Subject: Chain-drive units for our parcel halls, request for design and price

Dear design office,

The postal service is refitting its parcel halls. Each chain-driven indexing lift needs a foot-mounted servo gear motor that positions the load and holds it when power is off. We will tender for 1,500 units a year. Price carries most of the score, so please aim below 1,900 euros a unit. We know you as gear and motor builders without a machine for grinding tooth flanks, and the price must not depend on buying one.

The shaft must give 450 N m continuously and 675 N m when starting, in both directions, at 243 degrees a second (40.5 rpm), which is 1.9 kW. The chain pulls sideways with up to 7 kN at the middle of the shaft end. With power off the unit must hold 675 N m. Free play at the shaft may be half a degree at most.

The machine beds exist. They have four M12 bolts, 165 mm apart along the shaft and 135 mm across, and the shaft axis lies 115 mm above the bed. The shaft end is 40 k6 by 80 mm, with a 12 x 8 x 70 key and an M16 centre thread. Its tip stands 111 mm ahead of the front bolts. The unit must stay within 650 mm long, 240 mm wide and 225 mm high. Two fitters lift it by hand, so it may weigh 40 kg dry.

Our inverters and cables also stay: 370 V DC link, 15.6 A, 24 V for a brake, a 5 V incremental position input with 1,024 pulses per motor turn and commutation signals, and a winding temperature input. The cables end in M23 plugs, six-pin for power and seventeen-pin for signals. Both must connect on the right, seen from the shaft end.

The halls are dusty and run from 5 to 40 °C. We need IP54. Fitters must be able to check and change any oil with the unit bolted down.

Regards,
Procurement, Parcel Operations

# The design

**1. What the chain asks of each shaft**

At 450 N m and 40.5 rpm the output carries 1.9 kW. A motor at 5,000 rpm needs a ratio of about 123. With 15 % allowed for losses, it must give 450 / (122.9 × 0.85) = 4.3 N m, and 6.5 N m at the 675 N m peak.

The worst case is an emergency stop on the brake. A 10.4 N m brake on the motor puts 10.4 × 122.9 = 1,278 N m on the output, so gears and fits are checked at that figure too.

**2. Three helical stages, in line**

- Two stages would need about 11:1 each. With a 12-tooth pinion of module 2, the last wheel would be about 275 mm across. The shaft is only 115 mm above the bed, so it does not fit.
- A worm drive sets the motor square to the shaft. The motor alone is 285 mm long, more than the width or height limit.
- A planetary set needs internal teeth, which a hob cannot cut.
- A motor more than 34 mm above the output would lift the screw heads on its touch guard over the 225 mm limit (115 + 34 + 76). On the output's axis they reach only 191 mm, so it lies there.

The stages are 12:79, 14:61 and 14:60, together 122.9:1. That gives 40.7 rpm at 5,000 rpm. The second shaft lies 38.7 mm below the main axis. The third lies 61.6 mm below it and 45.6 mm to the side. The second wheel there reaches past the straight side wall, so the housing bulges to 215 mm wide.

**3. Teeth that run as hobbed**

Flank grinding is ruled out by the shop and by the price. All gears are 16MnCr5, hobbed and case-hardened, and are meant to run without grinding. Normal modules are 0.8, 1.25 and 2; wheel faces are 12, 20 and 35 mm. Nominal flank pressures are estimated at 1,020, 1,125 and 1,130 MPa. Case-hardened steel endures about 1,500, but the load factors of unground teeth must still be worked out and their life tested.

The first pinion overhangs on a thin shank that bends. Two hob passes, 0.1 degrees over and under the helix, crown its teeth so that the load stays off their ends.

Backlash is 0.06 module on each gear. At the output the three stages add 0.23 + 0.05 + 0.01 = 0.29 degrees.

The wheels are pressed on cold over keys. The fits alone hold an estimated 100, 340 and 1,330 N m, against 68, 298 and 1,278 N m in an emergency stop.

**4. The shaft end under 7 kN**

The output shaft is 42CrMo4. A 6308 ball bearing sits in the nose and an NJ 205 E roller bearing in the inner wall, 82.5 mm apart. The chain pulls 70.5 mm ahead of the 6308, which therefore takes 7,000 × 153 / 82.5 = 13.0 kN. The roller bearing takes 6.0 kN.

Behind the 6308 the shaft narrows to 37.4 mm in an undercut. From the chain alone, bending there is 5,980 N × 71 mm = 425 N m, or 83 MPa, and it reverses at every turn. The undercuts are therefore round coves of R0.8.

The ball bearing takes the last wheel's thrust, 7,245 N × tan 15° = 1.9 kN. The roller bearing floats.

**5. The countershafts**

On each countershaft, wheel and pinion have the same hand, so their thrusts oppose. The third shaft runs in two tapered bearings, shimmed from the front. The second floats 0.4 mm between two NJ 202 E bearings, which takes up the spread in gasket thickness without shims. One of these sits in the housing and the other in the adapter. A 142 mm pilot and a dowel line them up, with the dowel holes and seats held within 0.02 mm.

**6. One iron box, open at the top and rear**

A housing split through the output shaft would cut both its bearing bores and add a long oil joint. A one-piece sand casting in grey iron keeps the bores whole. The output wheel, 127 mm across and 35 mm wide, enters through a 144 x 46 mm top opening. The other gears enter from the rear, where the adapter closes the box, or from the front.

For service there is a vent on top for filling, a level plug in the bulge's rear face and a drain low at the front.

**7. Motor, brake and encoder in one square section**

The stator is 102 mm across and 80 mm long, with 24 slots. The rotor has eight poles of surface magnets in four staggered rows, against cogging. The motor is rated at 9.9 N m, so it runs well below its limit without a fan.

A brake on the output would have to hold 675 N m itself. On the rotor 675 / 122.9 = 5.5 N m is enough, and the bought permanent-magnet brake gives 10.4 N m. It closes without current.

Stator frame and brake housing are sawn from one 6063 extrusion, so a single die serves both. Together they weigh about 2.3 kg. In iron they would add nearly 4 kg and use up the mass margin. The front shield, rear shield and rear cap are chill-cast A356.

The bare frame is estimated to run 55 K over the air. In a 40 °C hall that is 95 °C, which burns a hand. A touch guard of folded 1 mm sheet therefore boxes the motor in, 9 mm off the frame. Its slots let the cooling air through, but at 6 mm they are too narrow for a fingertip to reach the frame. It is halved at the sockets' necks, so that it comes off without unplugging anything. The lower half must drop 66 mm to clear the motor but stands only 43 mm above the level of the bed. Where the bed runs on under the motor, the unit must be unbolted and raised first. Phenolic sleeves under its four screws keep the frame's heat from the sheet.

**8. Leads that stay inside**

Three phase leads, an earth and two brake leads reach the power socket, which faces the gearbox. Encoder and temperature leads reach the signal socket behind it. A phenolic tube keeps the leads off the brake's armature. Silicone sleeves line the power leads' way out and the sensor lead's hole in the rear shield.

**Making 1,500 a year**

- Housing and adapter: sand-cast with draft, then bored or turned.
- Gears: turned and hobbed. Wheels are ground only in the bore, shafts only on their seats.
- Laminations: progressive die, 228 to a pack, laser-welded and shrunk into the hot frame.
- Top cover: laser-cut 3 mm sheet, no tooling.
- Gaskets: 0.5 mm sheet, steel-rule die.
- Touch guard: bought to our drawing, laser-cut and folded, no tooling.
- Bought: bearings, seals, keys, rings, screws, magnets, brake, encoder, sockets.

**Assembly and service**

1. Press and pin the first pinion into the bare rotor shaft. Add core, magnets, band and brake hub, then balance.
2. Fit bearings, brake and rear shield. Gauge the 0.3 mm brake gap while it lies open.
3. Pass lead guard, brake housing, stator and front shield over the rotor from the front, and draw four tie screws.
4. Fit encoder, sockets and rear cap, then screw the adapter to the motor.
5. Lay the second wheel in the housing, slip in the second shaft, and press the third shaft through the wheel from the front.
6. Lower the output wheel through the top and press the output shaft through it. Fit shim, ring and seal.
7. Release the brake and slide the motor on. The pilot guides before the teeth meet.
8. Close the cover and fill with 0.9 l of oil to the level plug.
9. Screw on the touch guard's halves from above and below. They come last because they cover the way to the adapter's screws. They are no handles: the unit is lifted by its feet.

**Check against the brief**

- 450 N m continuous, 675 N m peak: the motor has the torque. Gear endurance is to be tested.
- Speed and power: met, 40.7 rpm and 1.9 kW.
- 7 kN side load: shaft strength isn't shown yet. The 83 MPa leaves out gear forces, torque and the cove's notch; a fatigue sum with them must come before release. Bearing life is the weak spot. Under constant full pull, a 6308 rated at about 42 kN lasts (42/13)³ = 34 million turns, some 14,000 hours. Gear forces can shorten that, and they load the roller bearing too. Both lives must be worked out with them, for running hours still to be asked of the buyer, then tested.
- Holding 675 N m: met, 5.5 N m needed at the rotor against 10.4.
- Free play: 0.29 degrees from the teeth. Bearing play and tolerances add to it; to be tested.
- Size: met, 584 x 215 x 201 mm against 650 x 240 x 225.
- Mass: not certain until weighed. The estimate is 37.5 kg dry against 40, 1.1 of them in the touch guard.
- Bed and shaft end: met, M12 holes at 165 x 135 mm, axis at 115 mm, 40 k6 x 80 mm with 12 x 8 x 70 key and M16 thread, tip 111 mm ahead of the front bolts.
- Inverter and plugs: met for 370 V, 15.6 A, the 24 V brake, the 5 V encoder's 1,024 pulses and the six- and seventeen-pin M23 sockets on the right. Pin order and sensor type are still to be asked.
- Oil service while bolted down: met, though about 4 mm of oil stays below the drain hole.
- IP54: to be tested.
- 5 to 40 °C: to be tested. The touch guard covers the 95 °C frame but also holds some of its heat back, so the test runs with the guard on. The encoder must stay below its 120 °C, and the sheet must be safe to touch. So must the sockets and the adapter, which stand outside the guard and take heat from the motor.
- Price: not costed. Hobbed flanks, the shared extrusion and the untooled cover serve it. Before the tender, quotes for castings and bought parts and our own shop hours must be added up against the 1,900 euros.

Trade-offs, and risks that stay open:

- The motor could drive the output to about 1,200 N m before losses, so the inverter must limit it to 4.4 N m, and 6.5 at the peak. A wrong setting overloads the gears, and a broken tooth would drop the load, because the brake sits on the motor's side of them. The lift therefore needs a catch that stops its carriage without chain or gears. This need is missed: the carriage's mass and speed, its rails and what trips the catch must be worked out with the postal service before release. The model has no such catch.
- The output wheel's fit exceeds the emergency-stop torque by only 4 %, on an estimate. Its key can't replace the fit: alone it would bear 67,300 N / (22 × 3 mm) = 1,020 MPa. The fit at its loosest must be worked out before release, and tightened if it slips.
- That stop also puts 63,900 N / (58 × 3 mm) = 367 MPa on the output key's flank, so the sprocket needs a strong hub. Its steel must be asked of the buyer; if hub or key would yield, the brake must be weaker.
- The encoder sits on the motor and does not see the gear play.
- Unground teeth will be louder than ground ones.

design.py (build123d, millimetres) builds the pieces and their assembly, and ends with product, the parts list, where each made piece names the folder of its shop programs. Its other words: bodies: what moves as one, the first standing still; joins: how the copies of a body hold; joints: a tree, each at 0 in the pose drawn; couples: gears, screws, belts and cables; cables: drawn only; order: each copy with the way it comes from, and how far; show: about six seconds of the product at work; stands: false if it is held, hung or bolted down; mounted: what a wall, door or bench holds; in_place: wound, tied or threaded where it sits; yearly: how many are made in a year; spec: the ratings, loads, sizes and flows of such a product; drives: what moves each axis; tools: tool points with their payload; tolerances: datums, sizes and fits that matter, by piece. Part 1 of 3:

FILE: design.py
"""Foot-mounted servo gear motor: three helical stages, 122.9 : 1, 450 N m, with holding brake and encoder.

The shafts run along x, from the output to the motor. Round pieces are built along their own z.
Names that end in _X are stations along the product's x.
"""
import math
from functools import cache
from typing import NamedTuple

from build123d import *


def polar(radius, angle):
    return radius * math.cos(math.radians(angle)), radius * math.sin(math.radians(angle))


def pinwheel(u, v):
    return [(u, v), (-v, u), (-u, -v), (v, -u)]


class Gear(NamedTuple):
    module: float
    teeth: int
    helix: float  # positive is right-handed
    shift: float
    width: float

    @property
    def pitch_d(self):
        return self.module * self.teeth / math.cos(math.radians(self.helix))

    @property
    def tip_d(self):
        return self.pitch_d + 2 * self.module * (1 + self.shift)

    @property
    def root_d(self):
        return self.tip_d - 4.5 * self.module

    @property
    def chamfer(self):
        """On both ends of the teeth, which slide into mesh."""
        return min(1, self.module)

    @property
    def twist(self):
        """Degrees by which a tooth winds on in one millimetre."""
        return math.degrees(2 * math.tan(math.radians(self.helix)) / self.pitch_d)


class Ring(NamedTuple):
    bore: float
    outside: float
    width: float

    @property
    def seat(self):
        """The bore that grips it."""
        return self.outside - SEAT


class Taper(NamedTuple):
    """A tapered roller bearing; z = 0 is the back of its cup."""
    bore: float
    outside: float
    width: float
    cone: float
    cup: float
    race: tuple  # the cup's raceway, at its back and at its front
    ribs: tuple  # the cone's small and large rib

    @property
    def seat(self):
        return self.outside - SEAT


class Roller(NamedTuple):
    """A cylindrical roller bearing, whose inner ring comes out toward +z."""
    bore: float
    outside: float
    width: float
    race: float  # of the inner ring
    rib: float  # at the top of the inner ring

    @property
    def seat(self):
        return self.outside - SEAT


class Circlip(NamedTuple):
    seat: float
    groove: float
    thick: float
    back: float
    lug: float

    @property
    def slot(self):
        return self.thick + 0.1


class Key(NamedTuple):
    width: float
    height: float
    length: float
    shaft_depth: float
    hub_depth: float


# ---------------------------------------------------------------- shop sizes
DRAFT = 1  # sand castings
DIE_DRAFT = 1.5  # chill castings
LEAD_IN = 0.5
DEBURR = 0.4  # on the cut edges of housing and adapter that a hand meets
SPOT_FACE = 1.5  # deep enough to clean up on a sand casting
GASKET = 0.5
PRESS = {8.5: 0.02, 16: 0.035, 24: 0.045, 32: 0.04, 38: 0.06}  # ground shaft over its hub, by diameter
SNUG = 0.03  # between the parts of plugs and sockets
SHRINK = 0.18  # stator over its frame, which takes it at 220 C and still grips at 170 C
SWELL = 0.07  # by which the shrunk-in stator opens both ends of its frame
JOURNAL = 0.01  # k6 under a bearing's inner ring
SEAT = 0.02  # N7 round a bearing's outer ring, P9 beside a key
RELIEF_WIDTH, RELIEF_DEPTH = 2, 0.3  # undercut at each ground shoulder
SLIP, SPIGOT_SLIP = 0.04, 0.03  # the brake's body, and the motor's pilot and spigots, under their bores
IN_LINE = 0.02  # the zone that holds the dowel's holes and the second shaft's seats
PITCH = {3: 0.5, 4: 0.7, 5: 0.8, 6: 1, 8: 1.25, 10: 1.5, 16: 2}
CLEARANCE = {3: 3.4, 4: 4.5, 5: 5.5, 6: 6.6, 8: 9}

# ---------------------------------------------------------------- housing
AXIS_HEIGHT = 115
FOOT_MID_X, FOOT_LENGTH, FOOT_HEIGHT = 83.5, 200, 22.5
FOOT_INNER, FOOT_OUTER, FOOT_BLEND = 45, 94, 14
FOOT_PITCH, FOOT_HOLE = (165, 135), 13.5  # M12 bolts of the machine bed
FOOT_SEAT, FOOT_SEAT_Z = 33, 20
BOX_FRONT_X, BOX_REAR_X, BOX_HALF, BOX_TOP = 13.5, 142, 82, 197.5
BOX_BOTTOM, FLOOR_Z, WALL = 3, 9, 7
CAST_R, EDGE_BREAK = 3, 2
RELIEF_X, RELIEF = 18.5, [(50, 15), (50, 40), (70, 52), (72, 72), (90, 72), (90, 15)]  # room for the front foot bolts
BULGE_FRONT_X, BULGE_REAR_X, BULGE_HALF = 73, 140.3, 107.5
BULGE_BOTTOM, BULGE_EAVE, BULGE_TOP, BULGE_ROOF_R = 35, 109, 138, 110
NOSE_X, NOSE_HALF, NOSE_FLAT = -12, 64.5, 49
BOSS_X, BOSS_D = -26, 112
PAD_X = 143
COVER_SEAT_Z, COVER_STEP_X, STEP_CHAMFER = 193.5, 91, 2.5
COVER_FRONT_X, COVER_REAR_X, COVER_HALF, COVER_THICK = 14.5, 88, 81.5, 3
COVER_SCREW_PITCH, COVER_THREAD = (59, 49), 11
OPENING_FRONT_X, OPENING_REAR_X, OPENING_HALF, OPENING_R, LEDGE_Z = 29, 75, 72, 9, 175
INNER_WALL_X, INNER_WALL_REAR_X, REAR_WALL_X = 78, 90, 132
FRONT_WALL_X, FRONT_BOSS_X = 25, 35
INNER_BOSS_REAR_X, THIRD_BOSS_X, BOSS_WEB = 96, 101, 44  # on the inner wall; what turns stays 4 mm from such raw faces
SCREW_BOSS, SCREW_BOSS_X, FACED_BOSS_X = 18, 124, 126.5  # keep the adapter's holes blind; those behind the second wheel are faced
PLUG_THREAD, PLUG_PITCH, PLUG_LENGTH, PLUG_SEAT = 16.66, 1.337, 12, 23  # G 3/8, ports to DIN 3852
PLUG_RING = Ring(17, 21, 1.5)
TOP_PLUG_X, SIDE_PLUGS, LEVEL_PLUG = 110, [(30, 139), (42, 77)], (-92, 90)
TOP_PLUG_Z, SIDE_PLUG_Y, LEVEL_PLUG_X = BOX_TOP - SPOT_FACE, SPOT_FACE - BOX_HALF, BULGE_REAR_X - SPOT_FACE - 0.5
PLUG_BOSS, PLUG_WALL, DRAIN_Z = 28, 11, 21  # the drain lies under the nose

# ---------------------------------------------------------------- adapter
PLATE_X, PLATE_REAR_X, PLATE_FLATS, PLATE_D = PAD_X + GASKET, 155, 160, 191
PLATE_PILOT, PLATE_SLIP, PLATE_PILOT_X, PILOT_BORE = 142, 0.02, 127.5, 128  # a long lip: it guides before the first stage's teeth meet
LIP_GAP, LIP_GAP_R, LIP_GAP_ARC = 20, 67.5, 44  # a slot along the lip, where the first wheel passes
PLATE_SCREWS, PLATE_THREAD, PLATE_HOLE = pinwheel(35, 73) + pinwheel(73, 35), 11.5, 13.5
PLATE_SEAT, PLATE_SEAT_X = 15, PLATE_REAR_X - SPOT_FACE
PRY_NOTCHES, PRY_NOTCH, PRY_DEPTH = [(i * PLATE_FLATS / 2, j * 52) for i in (-1, 1) for j in (-1, 1)], 10, 6
DOWEL_AT, DOWEL_D, DOWEL_LENGTH, DOWEL_GRIP, DOWEL_SLIP = polar(84, 135), 6, 20, 6.5, 0.02  # clocks the adapter before the second shaft's bearing meets
NECK_FLATS, NECK_CORNER, NECK_R, NECK_REAR_X = 104, 42.7, 6, 181.5
ROTOR_WAY, NECK_BORE, NECK_BORE_X, MOTOR_PILOT, MOTOR_PILOT_LENGTH = 30, 60, 156, 80, 6
OIL_WAYS, OIL_WAY = [(0, 25), (0, -26)], 6  # to the rotor's seal, and back through the second shaft's bearing
MOTOR_SCREWS, MOTOR_SCREW_X, MOTOR_THREAD = pinwheel(*polar(48, 45)), 148, 18

# ---------------------------------------------------------------- gearing
PRESSURE_ANGLE, BACKLASH, ROOT_R = 20, 0.06, 0.25  # backlash and root radius in modules, on each gear
# Nominal flank pressure at 450 N m is 1020, 1125 and 1130 MPa; the last stage's roots see 285 MPa.
PINION_1, WHEEL_1 = Gear(0.8, 12, 20, 0.5, 14), Gear(0.8, 79, -20, -0.5, 12)
PINION_2, WHEEL_2 = Gear(1.25, 14, -18, 0.5, 22.5), Gear(1.25, 61, 18, -0.5, 20)
PINION_3, WHEEL_3 = Gear(2, 14, 15, 0.4, 37), Gear(2, 60, -15, -0.4, 35)
CROWNING = 0.1  # degrees over and under the first pinion's helix: its shank bends, so its flanks fall back 0.01 toward both ends; too fine to draw
PINION_1_X, PINION_2_X, WHEEL_2_X, PINION_3_X, WHEEL_3_X = 126, 104, 105, 38, 39
WHEEL_1_X = PINION_2_X + PINION_2.width
STAGES = (PINION_1, WHEEL_1), (PINION_2, WHEEL_2), (PINION_3, WHEEL_3)
CENTRES_1, CENTRES_2, CENTRES_3 = ((pinion.pitch_d + wheel.pitch_d) / 2 for pinion, wheel in STAGES)
MAIN_AXIS, THIRD_ANGLE = (0, 0), -53.5
THIRD_AXIS = polar(CENTRES_3, THIRD_ANGLE)
SECOND_ANGLE = THIRD_ANGLE - math.degrees(math.acos((CENTRES_1**2 + CENTRES_3**2 - CENTRES_2**2) / (2 * CENTRES_1 * CENTRES_3)))
SECOND_AXIS = polar(CENTRES_1, SECOND_ANGLE)

# output shaft: 40 k6 x 80, keyway to DIN 6885, centre thread to DIN 332
OUTPUT_X, OUTPUT_D, OUTPUT_LENGTH, OUTPUT_THREAD = -110, 40, 80, 36
OUTPUT_KEY, OUTPUT_TURN = Key(12, 8, 70, 5, 3.3), 103

# output shaft inside the housing: the ball bearing locates it, the roller bearing floats
OUTPUT_SEAL, OUTPUT_SEAL_X = Ring(50, 90, 10), -25
OUTPUT_BEARING, OUTPUT_BEARING_X, OUTPUT_SHOULDER = Ring(40, 90, 23), -11, 78  # 6308
INNER_BEARING, INNER_BEARING_X, INNER_COLLAR, INNER_SHOULDER = Roller(25, 52, 15, 31.5, 34.7), 75.5, 31, 34  # NJ 205 E; its rib, on the wheel's side, keeps both rings in
INNER_FLOAT = 0.6  # between that rib and the rollers, so that the ball bearing alone takes the thrust
INNER_RING_X = INNER_BEARING_X - INNER_FLOAT
OUTPUT_SHIM, OUTPUT_CLIP = Ring(70, 89.8, 0.5), Circlip(90, 93.5, 3, 7.6, 8.6)
WHEEL_3_BORE, WHEEL_3_KEY = 38, Key(10, 8, 32, 5, 3.3)
WHEEL_3_REAR_X = WHEEL_3_X + WHEEL_3.width
FRONT_SPACER = Ring(WHEEL_3_BORE + 0.2, 52, WHEEL_3_X - OUTPUT_BEARING_X - OUTPUT_BEARING.width)

# third shaft: it goes in and out at the front, past the nose's lower corner, and is shimmed there
THIRD_BEARING = Taper(25, 52, 16.25, 15, 13, (41.1, 47.6), (31.5, 38))  # 30205
THIRD_REAR_BEARING = Taper(25, 47, 15, 15, 11.5, (37.4, 44), (30.5, 37.5))  # 32005 X
THIRD_X, PINION_3_REAR_X = PINION_3_X - THIRD_BEARING.width, PINION_3_X + PINION_3.width
THIRD_SPACER = Ring(THIRD_BEARING.bore + 0.2, 31, (WHEEL_2_X - PINION_3_REAR_X - THIRD_REAR_BEARING.width) / 2)  # one on each side of the rear cone
THIRD_REAR_X, THIRD_SHOULDER = WHEEL_2_X - THIRD_SPACER.width, 38
THIRD_SHIM, THIRD_CLIP = Ring(42, 51.8, 0.5), Circlip(52, 55, 2, 4.7, 6.7)
BORE_CAP, BORE_CAP_X, THIRD_ENTRY, CUP_GUIDE, CUP_GUIDE_X = Ring(0, 52, 4), 15, 53.5, 50, 82
WHEEL_2_BORE, WHEEL_2_KEY, PULLER_THREAD = 24, Key(8, 7, 16, 4, 3.3), 14

# second shaft and plug-in pinion
SECOND_BEARING, SECOND_FLOAT = Roller(15, 35, 11, 19.3, 21.9), 0.4  # two NJ 202 E; their float takes up the gasket, so nothing is shimmed
WHEEL_1_BORE, WHEEL_1_HUB, WHEEL_1_LENGTH, WHEEL_1_KEY, WHEEL_1_WAY = 16, 22, 13, Key(5, 5, 10, 3, 2.3), 71
SECOND_X, SECOND_REAR_BEARING_X, SECOND_RELIEF = PINION_2_X - SECOND_BEARING.width, WHEEL_1_X + WHEEL_1_LENGTH, Ring(0, 22, 1)
ADAPTER_FACE_X = SECOND_REAR_BEARING_X + SECOND_FLOAT
OUT_OF_MESH = [3 * (third - second) / CENTRES_2 for second, third in zip(SECOND_AXIS, THIRD_AXIS)]  # the loose second wheel, 3 mm aside, lets the front inner ring pass
SHANK_D, SHANK_LENGTH, CROSS_PIN, CROSS_PIN_LENGTH, CROSS_PIN_AT = 8.5, 20, 3, 22, 12
COVE_R, COVE_NECK, COVE_RIM = 0.8, 8.1, 9  # the shank bends at every turn, so its undercut is round and runs up to the tooth roots
COVE_AT = PINION_1.width + COVE_R
COVE_WIDTH, RING_CORNER = 2.5, 1  # the output shaft bends at every turn too: its undercuts are as round, after DIN 509, and its bearings' corners clear them

# ---------------------------------------------------------------- motor
SHIELD_X, FLANGE_X, FLANGE_REAR_X, FRAME_X, BRAKE_HOUSING_X = NECK_REAR_X + GASKET, 196, 208.5, 229, 323
REAR_SHIELD_X, REAR_SHIELD_END_X = 394, 428.5
CAP_X, CAP_ARM_X, CAP_END_X, CAP_END_R = REAR_SHIELD_END_X + GASKET, 442, 466.5, 350
FLANGE_SQUARE, BODY_SQUARE, FLUTE, FLUTE_R, EDGE_R, SEAM = 126, 124, 24, 7, 3, 1
SEAM_BAND, SEAM_SQUARE = 4, 122.5  # at the front of brake housing and rear shield
PATCH, PATCH_AT, PATCH_DEPTH, PATCH_R = (30, 20), (18, 251), 0.5, 2.2
TIES, TIE_HEAD_X, TIE_LENGTH, TIE_THREAD = pinwheel(54, 31), 418, 200, 14
POCKET_FROM = (46.5, 25.5)
PROFILE_BORE, PROFILE_VOID = 94, 7
STATOR_D, STATOR_BORE, STATOR_X, STATOR_LENGTH = 102, 66, 237, 80
LAMINATION, SLOTS, SLOT_D, TOOTH, SLOT_MOUTH, TOOTH_TIP = 0.35, 24, 88, 4.8, 2.4, 1.2
WELD_GROOVES, WELD_GROOVE, WELD_GROOVE_DEPTH = 6, 4, 1.2  # behind every fourth tooth
END_WINDING, SLOT_LINER, SENSOR, SENSOR_AT = Ring(68, 88, 20), 0.2, Ring(0, 3, 10), polar(41, 150)
SPIGOT, SPIGOT_LENGTH, CORD = 100, 6, 1.5
FRAME_FRONT, FRAME_REAR = SPIGOT + SWELL, STATOR_D + SWELL  # the frame is drawn free; its two spigots fit these sizes, which it has with the stator in
SEAL_GROOVE, SEAL_GROOVE_DEPTH, SEAL_GROOVE_AT = 2, 1.15, 3  # for 1.5 mm cord
SHIELD_ROOM = 92
SHIELD_NOSE_D, SHIELD_NOSE_X, HUB_D, HUB_REAR_X, SHIELD_WALL = 52, 164, 64, 199, 8
INPUT_SEAL, INPUT_SEAL_X, INPUT_SEAL_STOP = Ring(24, 40, 7), 165, 37
FRONT_BEARING, FRONT_BEARING_X = Ring(25, 52, 15), 183  # 6205, floating
REAR_BEARING, REAR_BEARING_X, REAR_SHOULDER = Ring(20, 47, 14), 390, 37  # 6204, fixed beside the brake, whose gap thus keeps its size when hot
BRAKE_CLIP, REAR_CLIP = Circlip(25, 23.9, 1.2, 3, 4.4), Circlip(20, 19, 1.2, 2.6, 4)
REAR_SHIM, BRAKE_SHIM = Ring(37, 46.8, 0.5), Ring(25.1, 35, 0.5)  # they take out the fixed bearing's play and set the brake's gap
WAVE_SPRING, WAVE_FREE = Ring(43, 51.5, 2.5), 4
ROTOR_X, ROTOR_END_X = PINION_1_X + PINION_1.width, 436
CORE_LAND, CORE_COLLAR = 6, 59  # at both ends, drilled to balance the rotor; the collar stops the first magnets
CORE, CORE_X = Ring(32, 57, STATOR_LENGTH + 2 * CORE_LAND), STATOR_X - CORE_LAND
POLES, MAGNET_THICK, MAGNET_ARC, BAND = 8, 3.5, 38, 0.5
MAGNET_ROWS = 4  # staggered over one slot pitch, which cancels the first three orders of cogging
MAGNET_LENGTH, STAGGER = STATOR_LENGTH / MAGNET_ROWS, 360 / SLOTS / MAGNET_ROWS
BRAKE, BRAKE_GAP, ARMATURE_D, BRAKE_SCREWS = Ring(36, 75, 30), 0.3, 70, pinwheel(*polar(33, 45))
BRAKE_X = REAR_BEARING_X - BRAKE.width
GUARD, GUARD_X, GUARD_PLAY = Ring(73, 79, 32), 338, 0.05  # the leads pass outside it, away from the armature
BRAKE_HUB, BRAKE_HUB_X, BRAKE_KEY = Ring(25, 42, 20), 340, Key(8, 7, 18, 4, 3.3)
REAR_WALL_FACE_X, REAR_HUB_D, REAR_HUB_X = 398, 56, 411
ENCODER, ENCODER_X, ENCODER_SPRING, ENCODER_SCREWS = Ring(12, 58, 34), 414, 0.5, [(0, 34), (0, -34)]
SENSOR_WAY, SENSOR_WAY_D, EARTH_AT = polar(42, 158), 5, polar(42.5, 200)
POWER_SLEEVE, SENSOR_SLEEVE, EARTH_WASHER = Ring(12, 14.1, 17), Ring(3, 5.1, 12), Ring(4.3, 8, 0.5)
CAP_SQUARE, CAP_WALL, CAP_ROOM, CAP_SLOT, CAP_LIP = 122.5, 4.5, 85, 40, 3.5
CAP_SCREWS, CAP_SEAT_X, CAP_THREAD = [(31, 54), (-31, -54), (-48, 30), (48, -30)], 436, 11
POWER_AT, SIGNAL_AT, SIGNAL_SWIVEL = (337, -12), (412, 19), -8  # x, and height above the axis
SOCKET_BASE, SOCKET_SCREW_PITCH, SOCKET_FLANGE, SOCKET_WAY = 26, 19.8, 3, 14  # M23 flange socket
SOCKET_D, SOCKET_HEIGHT, SOCKET_REACH, BARREL_D, BARREL_LENGTH = 25, 31.5, 22.5, 23, 18
SOCKET_THREAD, SIGNAL_PAD, SIGNAL_PAD_Y = 6.5, 28, -60.8
TOUCH_X, TOUCH_END_X, TOUCH_HALF, TOUCH_THICK, TOUCH_BEND = 185, 474, 72, 1, 2  # the guard round the hot motor; it leaves the rear foot bolts free
TOUCH_SLOT, TOUCH_SLOT_AT, TOUCH_SLOTS = (52, 6), 38, range(214, 466, 11)  # too narrow for a fingertip to reach the frame
TOUCH_NECK, TOUCH_PLAY, TOUCH_CORNER = 22, 2, 4  # round the sockets' necks, round the motor's neck, and at the corners that stay open
TOUCH_SCREWS, TOUCH_THREAD = (245, 378), 6.5  # in stator frame and brake housing
TOUCH_SLEEVE = Ring(4.3, 8, TOUCH_HALF - TOUCH_THICK - BODY_SQUARE / 2)
TOUCH_SEATS = [Pos(0, way * BODY_SQUARE / 2) * Rot(X=-90 * way) for way in (1, -1)]  # on top of the motor and under it

FOOT_HOLES = [(FOOT_MID_X + i * FOOT_PITCH[0] / 2, j * FOOT_PITCH[1] / 2) for i in (-1, 1) for j in (-1, 1)]
COVER_MID_X, COVER_LENGTH = (COVER_FRONT_X + COVER_REAR_X) / 2, COVER_REAR_X - COVER_FRONT_X
COVER_SCREWS = [(i * COVER_SCREW_PITCH[0] / 2, (j - 1.5) * COVER_SCREW_PITCH[1]) for i in (-1, 1) for j in range(4)]
SOCKET_SCREWS = pinwheel(SOCKET_SCREW_PITCH / 2, SOCKET_SCREW_PITCH / 2)
DOWN = (Align.CENTER, Align.CENTER, Align.MAX)
UP = (Align.CENTER, Align.CENTER, Align.MIN)
FLIP = Rot(X=180)


# ================================================================ sketches and features that several pieces share
def half_section(points):
    """The face to revolve about z, from (diameter, z) corners."""
    with BuildSketch(Plane.XZ, mode=Mode.PRIVATE) as section:
        with BuildLine():
            Polyline([(d / 2, z) for d, z in points], close=True)
        make_face()
    return section.sketch


def stepped(steps, lead=LEAD_IN):
    """(diameter, z) corners along steps of (diameter, z at its end), from z = 0, each outside corner broken by lead."""
    points, sizes, start = [], [0, *(d for d, _ in steps), 0], 0
    for before, (d, end), after in zip(sizes, steps, sizes[2:]):
        rise, fall = min(lead, (d - before) / 2), min(lead, (d - after) / 2)
        points += [(d - 2 * rise, start), (d, start + rise)] if rise > 0 else [(d, start)]
        points += [(d, end - fall), (d - 2 * fall, end)] if fall > 0 else [(d, end)]
        start = end
    return [p for p, last in zip(points, [None, *points]) if p != last]


def seat(steps, lead=LEAD_IN):
    """(diameter, z) corners of a bore that narrows in steps of (diameter, depth) below z = 0, with a lead-in at each mouth."""
    points, start = [], 0
    for d, depth in steps:
        points += [(d + 2 * lead, -start), (d, -start - lead), (d, -depth)]
        start = depth
    return [p for p, last in zip(points, [None, *points]) if p != last]


class Turned(BasePartObject):
    """A body of revolution under an outline of (diameter, z) corners."""

    def __init__(self, points, mode=Mode.ADD):
        section = half_section([(0, points[0][1]), *points, *([(0, points[-1][1])] if points[-1][0] else [])])
        super().__init__(Solid.revolve(section.face(), 360, Axis.Z), mode=mode)


def drill_point(d):
    return d / 2 / math.tan(math.radians(70))


def centre_depth(mouth):
    return mouth / 2 / math.tan(math.radians(30))


def tap_drill(d):
    return round(d - PITCH[d] + 0.01, 1)


def drilled_depth(d, thread):
    return thread + 3 * PITCH[d]


class Drilled(Turned):
    """A blind hole that ends in the drill's point."""

    def __init__(self, d, depth):
        super().__init__([(d, 0), (d, -depth), (0, -depth - drill_point(d))], Mode.SUBTRACT)


class Tapped(Turned):
    """A blind metric thread over its core hole."""

    def __init__(self, d, thread):
        core, depth = tap_drill(d), drilled_depth(d, thread)
        super().__init__([(d, 0), (d, -thread), (core, -thread), (core, -depth), (0, -depth - drill_point(core))], Mode.SUBTRACT)


class Groove(BasePartObject):
    """A square groove between two diameters, from z on."""

    def __init__(self, d0, d1, z, width):
        section = half_section([(d0, z), (d1, z), (d1, z + width), (d0, z + width)])
        super().__init__(Solid.revolve(section.face(), 360, Axis.Z), mode=Mode.SUBTRACT)


def keyseat(key, shaft_d, middle):
    """The floor of a shaft's keyseat, which opens toward +x."""
    with BuildSketch(Plane.YZ.offset(shaft_d / 2 - key.shaft_depth), mode=Mode.PRIVATE) as floor:
        with Locations((0, middle)):
            SlotOverall(key.length, key.width - SEAT, rotation=90)
    return floor.sketch


def plate_outline():
    with BuildSketch(mode=Mode.PRIVATE) as outline:
        Circle(PLATE_D / 2)
        Rectangle(PLATE_FLATS, PLATE_FLATS, mode=Mode.INTERSECT)
    return outline.sketch


def neck_outline(inset=0):
    """A square with bulged sides."""
    corner = NECK_CORNER - inset / math.sqrt(2)
    corners, crowns = pinwheel(corner, -corner), pinwheel(NECK_FLATS / 2 - inset, 0)
    with BuildSketch(mode=Mode.PRIVATE) as outline:
        with BuildLine():
            for k in range(4):
                ThreePointArc(corners[k], crowns[k], corners[(k + 1) % 4])
        make_face()
        fillet(outline.vertices(), NECK_R)
    return outline.sketch


def motor_outline(square=BODY_SQUARE):
    """A square with a rounded flute in each corner."""
    arm = square - 2 * FLUTE
    with BuildSketch(mode=Mode.PRIVATE) as outline:
        Rectangle(square, arm)
        Rectangle(arm, square)
        corners = outline.vertices().sort_by_distance((0, 0, 0))
        fillet(corners[:4], FLUTE_R)
        fillet(corners[4:], EDGE_R)
    return outline.sketch


def seam_band():
    """What is milled off round a motor piece's front end."""
    with BuildSketch(mode=Mode.PRIVATE) as band:
        Rectangle(FLANGE_SQUARE, FLANGE_SQUARE)
        add(motor_outline(SEAM_SQUARE), mode=Mode.SUBTRACT)
    return band.sketch


def across(x):
    """The plane square to the shafts at station x, with its origin on the main axis."""
    return Plane(origin=(x, 0, AXIS_HEIGHT), x_dir=(0, 1, 0), z_dir=(1, 0, 0))


def at(x, centre=MAIN_AXIS, turn=0):
    """A round piece's place: its z along the shafts, its origin at station x."""
    return across(x).location * Pos(*centre) * Rot(Z=turn)


def raised(point):
    """A point given from the main axis, as (y, z) above the floor."""
    return point[0], point[1] + AXIS_HEIGHT


# ================================================================ housing
VENT_SEAT, SIDE_SEATS = Pos(TOP_PLUG_X, 0, TOP_PLUG_Z), [Pos(x, SIDE_PLUG_Y, z) * Rot(X=90) for x, z in SIDE_PLUGS]
LEVEL_SEAT, DRAIN_SEAT = Pos(LEVEL_PLUG_X, *LEVEL_PLUG) * Rot(Y=90), Pos(BOX_FRONT_X + SPOT_FACE, 0, DRAIN_Z) * Rot(Y=-90)
PLUG_SEATS = [VENT_SEAT, *SIDE_SEATS, DRAIN_SEAT, LEVEL_SEAT]


def flank_outline(inset, start, bottom, top):
    """The +y flank with its bulge round the large wheels, seen along the shafts: from y = start outward, inset from the outside."""
    side, wall = BULGE_HALF - inset, BOX_HALF - inset
    chamfer_z = BULGE_BOTTOM - BULGE_HALF + inset * math.sqrt(2)  # where the underside's 45 degree line meets y = 0
    eave, ridge = (side, BULGE_EAVE - inset / 2), (wall, BULGE_TOP - inset / 2)
    with BuildSketch(mode=Mode.PRIVATE) as outline:
        with BuildLine():
            Polyline(ridge, (wall, top), (start, top), (start, bottom), (bottom - chamfer_z, bottom), (side, side + chamfer_z), eave)
            RadiusArc(eave, ridge, inset - BULGE_ROOF_R)
        make_face()
        fillet([v for v in outline.vertices() if v.X > start + 0.01 and (inset or v.X > wall + 0.01)], CAST_R + 1 if inset else CAST_R)
    return outline.sketch


def nose_outline():
    """The +y half of the eight-sided nose, with draft on its top and bottom."""
    crown = NOSE_HALF + NOSE_FLAT * math.tan(math.radians(DRAFT)) / 2
    shoulder = 2 * NOSE_HALF - crown
    with BuildSketch(mode=Mode.PRIVATE) as outline:
        Polygon((0, -crown), (NOSE_FLAT, -shoulder), (NOSE_HALF, -NOSE_FLAT), (NOSE_HALF, NOSE_FLAT), (NOSE_FLAT, shoulder), (0, crown), align=None)
        fillet([v for v in outline.vertices() if v.X > 0], CAST_R)
    return outline.sketch


def side_profile(x0, x1, z0, z1, y=0, radius=CAST_R):
    """A rounded rectangle seen from the side, facing +y."""
    with BuildSketch(Plane(origin=((x0 + x1) / 2, y, (z0 + z1) / 2), x_dir=(1, 0, 0), z_dir=(0, 1, 0)), mode=Mode.PRIVATE) as profile:
        RectangleRounded(x1 - x0, z1 - z0, radius)
    return profile.sketch


def edges_within(part, low, high):
    """The edges that lie wholly in a box."""
    return [e for e in part.edges() if all(a <= u and v <= b for a, u, v, b in zip(low, e.bounding_box().min, e.bounding_box().max, high))]


@cache
def housing_body(stock=0):
    """The outside as cast, parted on y = 0; stock lies on the soles."""
    lean = math.tan(math.radians(DRAFT))
    with BuildPart() as rail:
        extrude(side_profile(FOOT_MID_X - FOOT_LENGTH / 2, FOOT_MID_X + FOOT_LENGTH / 2, -10, FOOT_HEIGHT, FOOT_INNER, 2), FOOT_OUTER - FOOT_INNER, taper=DRAFT)
        fillet(rail.faces().sort_by(Axis.Y)[-1].edges(), 1)
        split(bisect_by=Plane(origin=(0, FOOT_OUTER, -stock), z_dir=(0, -lean if stock else 0, 1)))
    with BuildPart() as heel:  # blends the foot into the rear wall
        width = FOOT_OUTER - FOOT_INNER - 1.5
        with Locations(Pos(BULGE_REAR_X + FOOT_BLEND, FOOT_INNER, FOOT_HEIGHT + FOOT_BLEND - 0.2) * Rot(X=-90)):
            Box(FOOT_BLEND + 2, FOOT_BLEND + 2, width, align=(Align.MAX, Align.MIN, Align.MIN))
            Cone(FOOT_BLEND, FOOT_BLEND + width * lean, width, align=UP, mode=Mode.SUBTRACT)
    with BuildPart() as bulge:
        extrude(Plane.YZ.offset(BULGE_FRONT_X - 1) * flank_outline(0, BOX_HALF - WALL, FOOT_HEIGHT - WALL, BULGE_TOP + WALL), BULGE_REAR_X - BULGE_FRONT_X + 2)
        extrude(side_profile(BULGE_FRONT_X, BULGE_REAR_X, 0, BOX_TOP, BOX_HALF - WALL), BULGE_HALF, taper=DRAFT, mode=Mode.INTERSECT)
        ends = bulge.faces().sort_by(Axis.X)
        fillet([e for e in ends[0].edges() + ends[-1].edges() if e.bounding_box().max.Y > BOX_HALF + 1 and e.bounding_box().max.Z > FOOT_HEIGHT], EDGE_BREAK)
    with BuildPart() as nose:
        extrude(across(NOSE_X - 1) * nose_outline(), FRONT_WALL_X - NOSE_X)
        split(bisect_by=Plane(origin=(NOSE_X, 0, 0), z_dir=(1, -lean, 0)))
        fillet([e for e in nose.faces().sort_by(Axis.X)[0].edges() if e.center().Y > 1], EDGE_BREAK)
    with BuildPart() as box:
        extrude(side_profile(BOX_FRONT_X, BOX_REAR_X, BOX_BOTTOM, BOX_TOP, radius=CAST_R + 2), BOX_HALF, taper=DRAFT)
        fillet(box.faces().sort_by(Axis.Y)[-1].edges(), EDGE_BREAK)
    with BuildPart() as third_boss:  # fills the relief round the third shaft's bore
        with Locations(at(RELIEF_X + 1, THIRD_AXIS)):
            Cylinder(THIRD_BEARING.outside / 2 + WALL - 1, WALL, align=DOWN)
        add(box.part, mode=Mode.INTERSECT)
    with BuildPart() as body:
        add(box.part)
        add(nose.part)
        fillet([e for e in edges_within(body, (BOX_FRONT_X - 1, -1, AXIS_HEIGHT - NOSE_HALF - 1), (BOX_FRONT_X + 2, NOSE_HALF + 1, AXIS_HEIGHT + NOSE_HALF + 1)) if e.center().Y > 1], CAST_R)
        with BuildSketch(Plane.YZ.offset(RELIEF_X)):
            Polygon(*RELIEF[::-1], align=None)
        extrude(amount=-WALL, mode=Mode.SUBTRACT)
        add([rail.part, bulge.part])
        on_rail = edges_within(body, (RELIEF_X - 1, BOX_HALF - 0.1, FOOT_SEAT_Z), (BULGE_FRONT_X + 1.5, FOOT_OUTER - 0.5, FOOT_HEIGHT))
        on_wall = edges_within(body, (BULGE_FRONT_X - 1, BOX_HALF - 0.1, FOOT_SEAT_Z), (BULGE_REAR_X - 1, BOX_HALF + 0.1, BULGE_TOP + 1))
        fillet([e for e in on_rail if e.center().X > BULGE_FRONT_X or e.center().Y < BOX_HALF + 0.1] + on_wall, CAST_R)  # blends the bulge into wall and foot
        add(heel.part)
        mirror(about=Plane.XZ)
        add(third_boss.part)
        with Locations(across(BOSS_X)):
            Turned([(BOSS_D - 3, 0), (BOSS_D, 1.5), (BOSS_D + 0.5, NOSE_X - BOSS_X - 1.5), (BOSS_D + 7, NOSE_X - BOSS_X + 2)])
        extrude(across(PAD_X) * plate_outline(), -WALL)
        with Locations([(x, y, FOOT_SEAT_Z) for x, y in FOOT_HOLES[:2]]):  # no cutter passes the nose: the front seats are cored
            Cylinder(FOOT_SEAT / 2, FOOT_HEIGHT - FOOT_SEAT_Z, align=UP, mode=Mode.SUBTRACT)
    return body.part


def top_opening(inset=0):
    """The way in for the output wheel, about the middle of the cover."""
    with BuildSketch(mode=Mode.PRIVATE) as opening:
        with Locations(((OPENING_FRONT_X + OPENING_REAR_X) / 2 - COVER_MID_X, 0)):
            RectangleRounded(OPENING_REAR_X - OPENING_FRONT_X - 2 * inset, 2 * (OPENING_HALF - inset), OPENING_R - inset)
    return opening.sketch


def boss(d, root_x, face_x):
    """The corners of a cast boss, with draft from its root to its face."""
    return [(d + 0.1 * abs(face_x - root_x), root_x), (d, face_x)]


FACED_BOSSES = [place for place in PLATE_SCREWS if math.dist(place, THIRD_AXIS) < WHEEL_2.tip_d / 2 + SCREW_BOSS]
INNER_BOSS, SECOND_BOSS = INNER_BEARING.outside + 2 * WALL, SECOND_BEARING.outside + 2 * WALL
CORE_STOCK = 2.5


@cache
def housing_room(stock=0):
    """The oil room: two chambers, the windows of the bearing wall between them, and the cored openings; stock lies on the faces that wheels run past."""
    half, roof = BOX_HALF - WALL, BOX_TOP - WALL - 0.5
    front, under_third = BOX_FRONT_X + WALL + 0.5, THIRD_AXIS[1] - THIRD_REAR_BEARING.outside / 2 - WALL - 1
    with BuildSketch(mode=Mode.PRIVATE) as windows:
        with Locations((0, FLOOR_Z - AXIS_HEIGHT)):
            Rectangle(2 * (half - 10), LEDGE_Z - WALL - FLOOR_Z, align=(Align.CENTER, Align.MIN))
        Circle(INNER_BOSS / 2 + 2, mode=Mode.SUBTRACT)
        Rectangle(2 * half, 2 * WALL, mode=Mode.SUBTRACT)
        Rectangle(2 * WALL, half, align=(Align.CENTER, Align.MIN), mode=Mode.SUBTRACT)
        with Locations((SECOND_AXIS[0] - SECOND_BOSS / 2 - 2, under_third)):
            Rectangle(2 * half, -under_third, align=Align.MIN, mode=Mode.SUBTRACT)
        fillet(windows.vertices(), CAST_R + 1)
    with BuildPart() as room:
        with BuildSketch(Plane.XZ):
            Polygon((FRONT_WALL_X, FLOOR_Z), (INNER_WALL_X, FLOOR_Z), (INNER_WALL_X, LEDGE_Z), (front, LEDGE_Z), (front, AXIS_HEIGHT), (FRONT_WALL_X, AXIS_HEIGHT - 20), align=None)
        extrude(amount=half, both=True)
        fillet(room.edges(), CAST_R)
        with BuildPart() as rear:
            with BuildSketch(Plane.YZ.offset(INNER_WALL_REAR_X)):
                add(flank_outline(WALL, 0, FLOOR_Z, roof))
                mirror(about=Plane.YZ)
            extrude(amount=REAR_WALL_X - INNER_WALL_REAR_X)
            fillet(rear.faces().filter_by(Axis.X).edges(), CAST_R - 0.5)
        extrude(across(INNER_WALL_X - WALL) * windows.sketch, INNER_WALL_REAR_X - INNER_WALL_X + 2 * WALL)
        with Locations(across(0)):
            Turned([(OUTPUT_BEARING.outside - 2 * CORE_STOCK, BOSS_X - WALL), (OUTPUT_BEARING.outside - 2 * CORE_STOCK, OUTPUT_BEARING_X + OUTPUT_BEARING.width - CORE_STOCK),
                    (OUTPUT_SHOULDER, OUTPUT_BEARING_X + OUTPUT_BEARING.width - CORE_STOCK), (OUTPUT_SHOULDER, FRONT_BOSS_X)])
            Turned([(PLATE_PILOT - 2 * CORE_STOCK, REAR_WALL_X - WALL), (PLATE_PILOT - 2 * CORE_STOCK, PAD_X + WALL)])
        extrude(Pos(COVER_MID_X, 0, LEDGE_Z - WALL) * top_opening(CORE_STOCK), BOX_TOP - LEDGE_Z + 2 * WALL)
        # bosses
        with BuildPart(mode=Mode.SUBTRACT):
            with BuildSketch(across(FRONT_BOSS_X)):
                with Locations((THIRD_AXIS[0] + half / 2, THIRD_AXIS[1])):
                    SlotCenterToCenter(half, THIRD_BEARING.outside + 2 * WALL)
            extrude(amount=FRONT_WALL_X - CAST_R - 1 - FRONT_BOSS_X)
            with BuildSketch(across(THIRD_BOSS_X)):
                SlotArc(Edge.make_line(SECOND_AXIS, THIRD_AXIS), BOSS_WEB)
            extrude(amount=INNER_WALL_REAR_X - 1 - THIRD_BOSS_X)
        with Locations(VENT_SEAT, *SIDE_SEATS, LEVEL_SEAT):
            Turned([(PLUG_BOSS + PLUG_WALL, 0), (PLUG_BOSS, -PLUG_WALL)], Mode.SUBTRACT)
        with Locations(across(0)):
            Turned([(INNER_BOSS, INNER_BEARING_X - stock), (INNER_BOSS, INNER_BOSS_REAR_X)], Mode.SUBTRACT)
            with Locations(SECOND_AXIS):
                Turned(boss(SECOND_BOSS - 0.1 * stock, INNER_WALL_REAR_X - 1, PINION_2_X + stock), Mode.SUBTRACT)
            with Locations(THIRD_AXIS):
                Turned(boss(THIRD_REAR_BEARING.outside + 2 * WALL, INNER_WALL_REAR_X - 1, THIRD_BOSS_X), Mode.SUBTRACT)
            for place in (*PLATE_SCREWS, DOWEL_AT):
                with Locations(place):
                    Turned(boss(SCREW_BOSS, REAR_WALL_X + 1, FACED_BOSS_X - stock if place in FACED_BOSSES else SCREW_BOSS_X), Mode.SUBTRACT)
    return room.part


OUTPUT_SEAT = OUTPUT_BEARING.outside, OUTPUT_BEARING_X + OUTPUT_BEARING.width - BOSS_X  # H7, for seal and bearing
OUTPUT_CLIP_X = OUTPUT_BEARING_X - OUTPUT_SHIM.width - OUTPUT_CLIP.thick
THIRD_CLIP_X = THIRD_X - THIRD_SHIM.width - THIRD_CLIP.thick
PILOT_DEPTH, DOWEL_HOLE = PAD_X - PLATE_PILOT_X + 0.5, DOWEL_LENGTH - DOWEL_GRIP + 0.5


def make_housing():
    """Grey iron, with all seats of the gear train bored."""
    with BuildPart() as housing:
        add(housing_body())
        add(housing_room(), mode=Mode.SUBTRACT)
        # feet
        with Locations([(x, y, FOOT_HEIGHT) for x, y in FOOT_HOLES]):
            Cylinder(FOOT_HOLE / 2, FOOT_HEIGHT, align=DOWN, mode=Mode.SUBTRACT)
        with Locations([(x, y, FOOT_SEAT_Z) for x, y in FOOT_HOLES[2:]]):
            Cylinder(FOOT_SEAT / 2, WALL, align=UP, mode=Mode.SUBTRACT)
        # cover seat
        with BuildSketch(Plane.XZ):
            Polygon((0, COVER_SEAT_Z), (COVER_STEP_X, COVER_SEAT_Z), (COVER_STEP_X, BOX_TOP - STEP_CHAMFER), (COVER_STEP_X + STEP_CHAMFER + 1, BOX_TOP + 1), (0, BOX_TOP + 1), align=None)
        extrude(amount=BOX_HALF + 1, both=True, mode=Mode.SUBTRACT)
        extrude(Pos(COVER_MID_X, 0, LEDGE_Z - 1) * top_opening(), BOX_TOP - LEDGE_Z, mode=Mode.SUBTRACT)
        with Locations([(COVER_MID_X + x, y, COVER_SEAT_Z) for x, y in COVER_SCREWS]):
            Tapped(6, COVER_THREAD)
        # oil plugs
        with Locations(PLUG_SEATS):
            Cylinder(PLUG_SEAT / 2, 2 * SPOT_FACE, align=UP, mode=Mode.SUBTRACT)
            Cylinder(PLUG_THREAD / 2, PLUG_WALL + 1, align=DOWN, mode=Mode.SUBTRACT)
        # output shaft, bored from the front
        with Locations(at(BOSS_X) * FLIP):
            Turned(seat([OUTPUT_SEAT], 1), Mode.SUBTRACT)
        with Locations(at(OUTPUT_CLIP_X)):
            Groove(OUTPUT_CLIP.seat - 1, OUTPUT_CLIP.groove, 0, OUTPUT_CLIP.slot)
        with Locations(at(INNER_BEARING_X) * FLIP):
            Turned(seat([(INNER_BEARING.seat, INNER_BEARING.width)], 1), Mode.SUBTRACT)
            Cylinder(INNER_SHOULDER / 2, INNER_BOSS_REAR_X - INNER_BEARING_X + 2, align=DOWN, mode=Mode.SUBTRACT)
        # third shaft, bored from the front
        with Locations(at(BORE_CAP_X, THIRD_AXIS) * FLIP):
            Cylinder(THIRD_ENTRY / 2, BORE_CAP_X - BOSS_X, align=UP, mode=Mode.SUBTRACT)
            Turned(seat([(THIRD_BEARING.outside, FRONT_BOSS_X - BORE_CAP_X + 1)]), Mode.SUBTRACT)
        with Locations(at(THIRD_CLIP_X, THIRD_AXIS)):
            Groove(THIRD_CLIP.seat - 1, THIRD_CLIP.groove, 0, THIRD_CLIP.slot)
        with Locations(at(CUP_GUIDE_X, THIRD_AXIS) * FLIP):
            Cylinder(CUP_GUIDE / 2, CUP_GUIDE_X - INNER_WALL_X + 1, align=UP, mode=Mode.SUBTRACT)
            Turned(seat([(THIRD_REAR_BEARING.seat, THIRD_REAR_X - CUP_GUIDE_X)], 1), Mode.SUBTRACT)
            Cylinder(THIRD_SHOULDER / 2, THIRD_BOSS_X - CUP_GUIDE_X + 1, align=DOWN, mode=Mode.SUBTRACT)
        # second shaft, bored from the rear
        with Locations(at(PINION_2_X, SECOND_AXIS)):
            Turned(seat([(SECOND_BEARING.seat, SECOND_BEARING.width)]), Mode.SUBTRACT)
            Cylinder(SECOND_RELIEF.outside / 2, SECOND_BEARING.width + SECOND_RELIEF.width, align=DOWN, mode=Mode.SUBTRACT)
        # adapter face
        with Locations(across(PAD_X)):
            Turned(seat([(PLATE_PILOT, PILOT_DEPTH)], 1), Mode.SUBTRACT)
            with Locations(SECOND_AXIS):
                Cylinder(WHEEL_1_WAY / 2, PILOT_DEPTH, align=DOWN, mode=Mode.SUBTRACT)
            with Locations(PLATE_SCREWS):
                Turned([(8, 0), (8, -PLATE_THREAD), (tap_drill(8), -PLATE_THREAD), (tap_drill(8), -PLATE_HOLE)], Mode.SUBTRACT)
            with Locations(DOWEL_AT):
                Drilled(DOWEL_D + DOWEL_SLIP, DOWEL_HOLE)
    return housing.part


def make_top_cover():
    with BuildPart() as cover:
        with BuildSketch():
            RectangleRounded(COVER_LENGTH, 2 * COVER_HALF, 2)
            with Locations(COVER_SCREWS):
                Circle(CLEARANCE[6] / 2, mode=Mode.SUBTRACT)
        extrude(amount=COVER_THICK)
    return cover.part


def make_cover_gasket():
    with BuildPart() as gasket:
        with BuildSketch():
            RectangleRounded(COVER_LENGTH, 2 * COVER_HALF, 2)
            add(top_opening(), mode=Mode.SUBTRACT)
            with Locations(COVER_SCREWS):
                Circle(CLEARANCE[6] / 2, mode=Mode.SUBTRACT)
        extrude(amount=GASKET)
    return gasket.part


# ================================================================ adapter
SECOND_POCKET_X = ADAPTER_FACE_X + SECOND_BEARING.width
MOTOR_SCREW_SEAT, MOTOR_PILOT_DEPTH = 15, MOTOR_PILOT_LENGTH + 1
ADAPTER_INSIDE = [(PILOT_BORE, ADAPTER_FACE_X - PLATE_PILOT_X), (ROTOR_WAY, NECK_BORE_X - PLATE_PILOT_X + 1)]
LIP_GAP_PATH = [polar(LIP_GAP_R, SECOND_ANGLE + side * LIP_GAP_ARC / 2) for side in (-1, 0, 1)]
ADAPTER_PILOT = [(PLATE_PILOT - PLATE_SLIP - 2, PLATE_PILOT_X - PLATE_X), (PLATE_PILOT - PLATE_SLIP, PLATE_PILOT_X - PLATE_X + 1), (PLATE_PILOT - PLATE_SLIP, 0)]


def adapter_body(stock=0):
    """Plate and neck as cast, parted on the plate's front; z = 0 is that face as machined."""
    thick = PLATE_REAR_X - PLATE_X
    with BuildPart() as body:
        extrude(Plane.XY.offset(-stock) * plate_outline(), thick + stock, taper=DRAFT)
        chamfer(body.faces().sort_by(Axis.Z)[-1].edges(), 0.8)
        extrude(Plane.XY.offset(thick) * neck_outline(), NECK_REAR_X - PLATE_REAR_X + stock, taper=DRAFT)
        fillet(body.faces().filter_by(Plane.XY).sort_by(Axis.Z)[1].inner_wires().edges(), CAST_R)
    return body.part


def neck_bore(stock=0):
    """The cored room for the motor's nose, wider toward the motor."""
    front, rear = NECK_BORE_X - PLATE_X, NECK_REAR_X - PLATE_X + stock
    return [(NECK_BORE - 2 * CAST_R, front), (NECK_BORE, front + CAST_R), (NECK_BORE + 2 * (rear - front - CAST_R) * math.tan(math.radians(2 * DRAFT)), rear)]


def make_adapter():
    """Closes the gearbox, carries the motor and the second shaft's rear bearing."""
    pilot, face = PLATE_X - PLATE_PILOT_X, PLATE_X - ADAPTER_FACE_X
    with BuildPart() as adapter:
        add(adapter_body())
        Turned(ADAPTER_PILOT)
        Turned(neck_bore(), Mode.SUBTRACT)
        with Locations(Pos(Z=-pilot) * FLIP):
            Turned(seat(ADAPTER_INSIDE), Mode.SUBTRACT)
        with Locations((0, 0, NECK_REAR_X - PLATE_X)):
            Turned(seat([(MOTOR_PILOT, MOTOR_PILOT_DEPTH)]), Mode.SUBTRACT)
            with Locations(MOTOR_SCREWS):
                Cylinder(CLEARANCE[8] / 2, NECK_REAR_X - ADAPTER_FACE_X, align=DOWN, mode=Mode.SUBTRACT)
        with Locations((0, 0, -face)):
            with Locations(MOTOR_SCREWS):
                Cylinder(MOTOR_SCREW_SEAT / 2, MOTOR_SCREW_X - ADAPTER_FACE_X, align=UP, mode=Mode.SUBTRACT)
            with Locations(OIL_WAYS):
                Cylinder(OIL_WAY / 2, NECK_BORE_X + CAST_R - ADAPTER_FACE_X, align=UP, mode=Mode.SUBTRACT)
        with Locations((0, 0, PLATE_SEAT_X - PLATE_X)), Locations(PLATE_SCREWS):
            Cylinder(PLATE_SEAT / 2, 2, align=UP, mode=Mode.SUBTRACT)
            Cylinder(CLEARANCE[8] / 2, PLATE_SEAT_X - PLATE_X, align=DOWN, mode=Mode.SUBTRACT)
        with BuildSketch(Plane.XY.offset(-face)):
            SlotArc(Edge.make_three_point_arc(*LIP_GAP_PATH), LIP_GAP)
        extrude(amount=-pilot, mode=Mode.SUBTRACT)
        with Locations(Pos(*SECOND_AXIS, -face) * FLIP):
            Turned(seat([(SECOND_BEARING.seat, SECOND_BEARING.width)]), Mode.SUBTRACT)
            Cylinder(SECOND_RELIEF.outside / 2, SECOND_BEARING.width + SECOND_RELIEF.width, align=DOWN, mode=Mode.SUBTRACT)
        with Locations(PRY_NOTCHES):
            Cylinder(PRY_NOTCH / 2, PRY_DEPTH, align=UP, mode=Mode.SUBTRACT)
        with Locations(Pos(*DOWEL_AT) * FLIP):
            Drilled(DOWEL_D, DOWEL_GRIP + 0.5)
    return adapter.part


PLATE_GASKET_HOLE, MOTOR_GASKET_HOLE = PLATE_PILOT + 0.5, MOTOR_PILOT + 0.5


def plate_gasket_opening():
    with BuildSketch(mode=Mode.PRIVATE) as opening:
        Circle(PLATE_GASKET_HOLE / 2)
        with Locations(SECOND_AXIS):
            Circle(WHEEL_1_WAY / 2)
    return opening.sketch


def make_plate_gasket():
    with BuildPart() as gasket:
        with BuildSketch():
            add(plate_outline())
            add(plate_gasket_opening(), mode=Mode.SUBTRACT)
            with Locations(PLATE_SCREWS):
                Circle(4, mode=Mode.SUBTRACT)
            with Locations(DOWEL_AT):
                Circle(CLEARANCE[DOWEL_D] / 2, mode=Mode.SUBTRACT)
        extrude(amount=GASKET)
    return gasket.part


def make_motor_gasket():
    with BuildPart() as gasket:
        with BuildSketch():
            add(neck_outline(LEAD_IN))
            Circle(MOTOR_GASKET_HOLE / 2, mode=Mode.SUBTRACT)
            with Locations(MOTOR_SCREWS):
                Circle(CLEARANCE[8] / 2, mode=Mode.SUBTRACT)
        extrude(amount=GASKET)
    return gasket.part

# ================================================================ gears and shafts
def tooth_outline(gear):
    """The transverse section, with a tooth on +x."""
    helix, normal = math.radians(gear.helix), math.radians(PRESSURE_ANGLE)
    pressure = math.atan(math.tan(normal) / math.cos(helix))
    base, root, tip = gear.pitch_d / 2 * math.cos(pressure), gear.root_d / 2, gear.tip_d / 2
    at_pitch = (math.pi / 2 + 2 * gear.shift * math.tan(normal) - BACKLASH) / gear.teeth

    def half_angle(r):
        roll = math.acos(min(1, base / r))
        return math.degrees(at_pitch + math.tan(pressure) - pressure - math.tan(roll) + roll)

    foot = root + ROOT_R * gear.module
    flank = [(r, half_angle(r)) for r in (foot + (tip - foot) * k / 7 for k in range(8))]
    flank[:0] = [(root + rise * (foot - root), half_angle(foot) + math.degrees(spread * (foot - root) / root)) for rise, spread in ((0, 0.9), (0.3, 0.3))]
    step, edges = 360 / gear.teeth, []
    for k in range(gear.teeth):
        rising = [polar(r, k * step - angle) for r, angle in flank]
        falling = [polar(r, k * step + angle) for r, angle in reversed(flank)]
        edges += [Edge.make_spline([Vector(p) for p in rising]),
                  Edge.make_three_point_arc(rising[-1], polar(tip, k * step), falling[0]),
                  Edge.make_spline([Vector(p) for p in falling]),
                  Edge.make_three_point_arc(falling[-1], polar(root, (k + 0.5) * step), polar(root, (k + 1) * step - flank[0][1]))]
    return Face(Wire(edges))


class Teeth(BasePartObject):
    """A helical gear from z on, chamfered at both ends; its middle section has a tooth on +x."""

    def __init__(self, gear, z=0):
        twist = gear.twist * gear.width
        start = Pos(Z=z) * Rot(Z=-twist / 2) * tooth_outline(gear)
        with BuildPart(mode=Mode.PRIVATE) as teeth:
            add(Solid.extrude_linear_with_rotation(start, (0, 0, z), (0, 0, gear.width), twist))
            for end, way in ((z, 1), (z + gear.width, -1)):
                inner, outer, out = gear.tip_d - 2 * gear.chamfer - 1, gear.tip_d + 1, end - way / 2
                revolve(half_section([(inner, out), (outer, out), (outer, end + way * (gear.chamfer + 0.5))]), Axis.Z, mode=Mode.SUBTRACT)
        super().__init__(teeth.part)


class Shaft(NamedTuple):
    """Steps of (diameter, station at its end) and grooves of (diameter, station, width), behind the front end at station x."""
    x: float
    stations: list
    slots: list = []
    ground: list = []  # the steps that are ground
    centres: tuple = (4, 4)  # the mouths of the 60 degree centres at its ends
    undercut: bool = True  # square, beside its ground shoulders
    coved: bool = False  # round undercuts in their place

    @property
    def steps(self):
        return [(d, x - self.x) for d, x in self.stations]

    @property
    def length(self):
        return self.steps[-1][1]

    def span(self, k):
        return self.steps[k - 1][1] if k else 0, self.steps[k][1]

    @property
    def grooves(self):
        """(outside, floor, z, width) of the ring grooves, and of the undercuts beside ground shoulders."""
        steps, found = self.steps, []
        for floor, x, width in self.slots:
            found.append((next(d for d, end in steps if end > x - self.x), floor, x - self.x, width))
        for k in self.ground if self.undercut else []:
            d, (start, end) = steps[k][0], self.span(k)
            floor = round(d - 2 * RELIEF_DEPTH, 1)
            if k and steps[k - 1][0] > d + 1:
                found.append((d, floor, start, RELIEF_WIDTH))
            if k + 1 < len(steps) and steps[k + 1][0] > d + 1:
                found.append((d, floor, end - RELIEF_WIDTH, RELIEF_WIDTH))
        return found

    @property
    def coves(self):
        """(floor, z of the shoulder, way from it along the seat) of the round undercuts; each ends under its shoulder's chamfer."""
        sizes = [0, *(d for d, _ in self.steps), 0]
        return [(min(round(sizes[k + 1] - 2 * RELIEF_DEPTH, 1), shoulder - 2 * (LEAD_IN + COVE_R)), z, way)
                for k in self.ground if self.coved
                for shoulder, z, way in zip((sizes[k], sizes[k + 2]), self.span(k), (1, -1)) if shoulder > sizes[k + 1] + 1]


def turn_shaft(shaft, toothed=None):
    """The turned body; the step that is toothed stands 1 mm under its root diameter, for the teeth to go on."""
    with BuildPart(mode=Mode.PRIVATE) as body:
        Turned(stepped([(toothed.root_d - 1 if toothed and d == toothed.tip_d else d, end) for d, end in shaft.steps] if toothed else shaft.steps))
        for outside, floor, z, width in shaft.grooves:
            Groove(floor, outside + 0.2, z, width)
        for floor, z, way in shaft.coves:
            Turned([(floor + 2 * COVE_R, z), (floor + 2 * COVE_R, z + way * COVE_R)])
            with BuildSketch(Plane.XZ):
                with Locations((floor / 2 + COVE_R, z + way * COVE_WIDTH / 2)):
                    SlotOverall(COVE_WIDTH, 2 * COVE_R, rotation=90)
            revolve(axis=Axis.Z, mode=Mode.SUBTRACT)
        for mouth, end, way in zip(shaft.centres, (0, shaft.length), (1, -1)):
            Turned([(mouth, end), (0, end + way * centre_depth(mouth))], Mode.SUBTRACT)
    return body.part


OUTPUT_SHAFT = Shaft(OUTPUT_X, [
    (OUTPUT_D + JOURNAL, OUTPUT_X + OUTPUT_LENGTH),
    (OUTPUT_SEAL.bore, OUTPUT_BEARING_X),
    (OUTPUT_BEARING.bore + JOURNAL, OUTPUT_BEARING_X + OUTPUT_BEARING.width - LEAD_IN),
    (WHEEL_3_BORE + PRESS[WHEEL_3_BORE], WHEEL_3_REAR_X),
    (INNER_COLLAR, INNER_RING_X),
    (INNER_BEARING.bore + JOURNAL, INNER_RING_X + INNER_BEARING.width),
], [], [0, 1, 2, 3, 5], (19, 5), undercut=False, coved=True)
OUTPUT_KEYS = [(OUTPUT_KEY, OUTPUT_D, OUTPUT_LENGTH / 2), (WHEEL_3_KEY, WHEEL_3_BORE, WHEEL_3_X + WHEEL_3.width / 2 - OUTPUT_X)]

THIRD_SHAFT = Shaft(PINION_3_X - THIRD_BEARING.cone, [
    (THIRD_BEARING.bore + JOURNAL, PINION_3_X),
    (PINION_3.tip_d, PINION_3_REAR_X),
    (THIRD_REAR_BEARING.bore + JOURNAL, WHEEL_2_X - LEAD_IN),
    (WHEEL_2_BORE + PRESS[WHEEL_2_BORE], WHEEL_2_X + WHEEL_2.width),
], [], [0, 2, 3], (12, 4))
THIRD_KEYS = [(WHEEL_2_KEY, WHEEL_2_BORE, WHEEL_2_X + WHEEL_2.width / 2 - THIRD_SHAFT.x)]

SECOND_SHAFT = Shaft(SECOND_X, [
    (SECOND_BEARING.bore + JOURNAL, PINION_2_X),
    (PINION_2.tip_d, WHEEL_1_X),
    (WHEEL_1_BORE + PRESS[WHEEL_1_BORE], SECOND_REAR_BEARING_X - LEAD_IN),
    (SECOND_BEARING.bore + JOURNAL, SECOND_REAR_BEARING_X + SECOND_BEARING.width),
], [], [0, 2, 3])
SECOND_KEYS = [(WHEEL_1_KEY, WHEEL_1_BORE, WHEEL_1_X + WHEEL_1_LENGTH / 2 - SECOND_SHAFT.x)]

INPUT_PINION = Shaft(PINION_1_X, [(PINION_1.tip_d, ROTOR_X), (SHANK_D + PRESS[SHANK_D], ROTOR_X + SHANK_LENGTH)], [], [1], (3, 3), undercut=False)

FRONT_BEARING_END_X, REAR_BEARING_END_X = FRONT_BEARING_X + FRONT_BEARING.width, REAR_BEARING_X + REAR_BEARING.width
BRAKE_CLIP_X = BRAKE_HUB_X + BRAKE_HUB.width + BRAKE_SHIM.width
ENCODER_HUB_X, ENCODER_THREAD = ENCODER_X - 2, 15
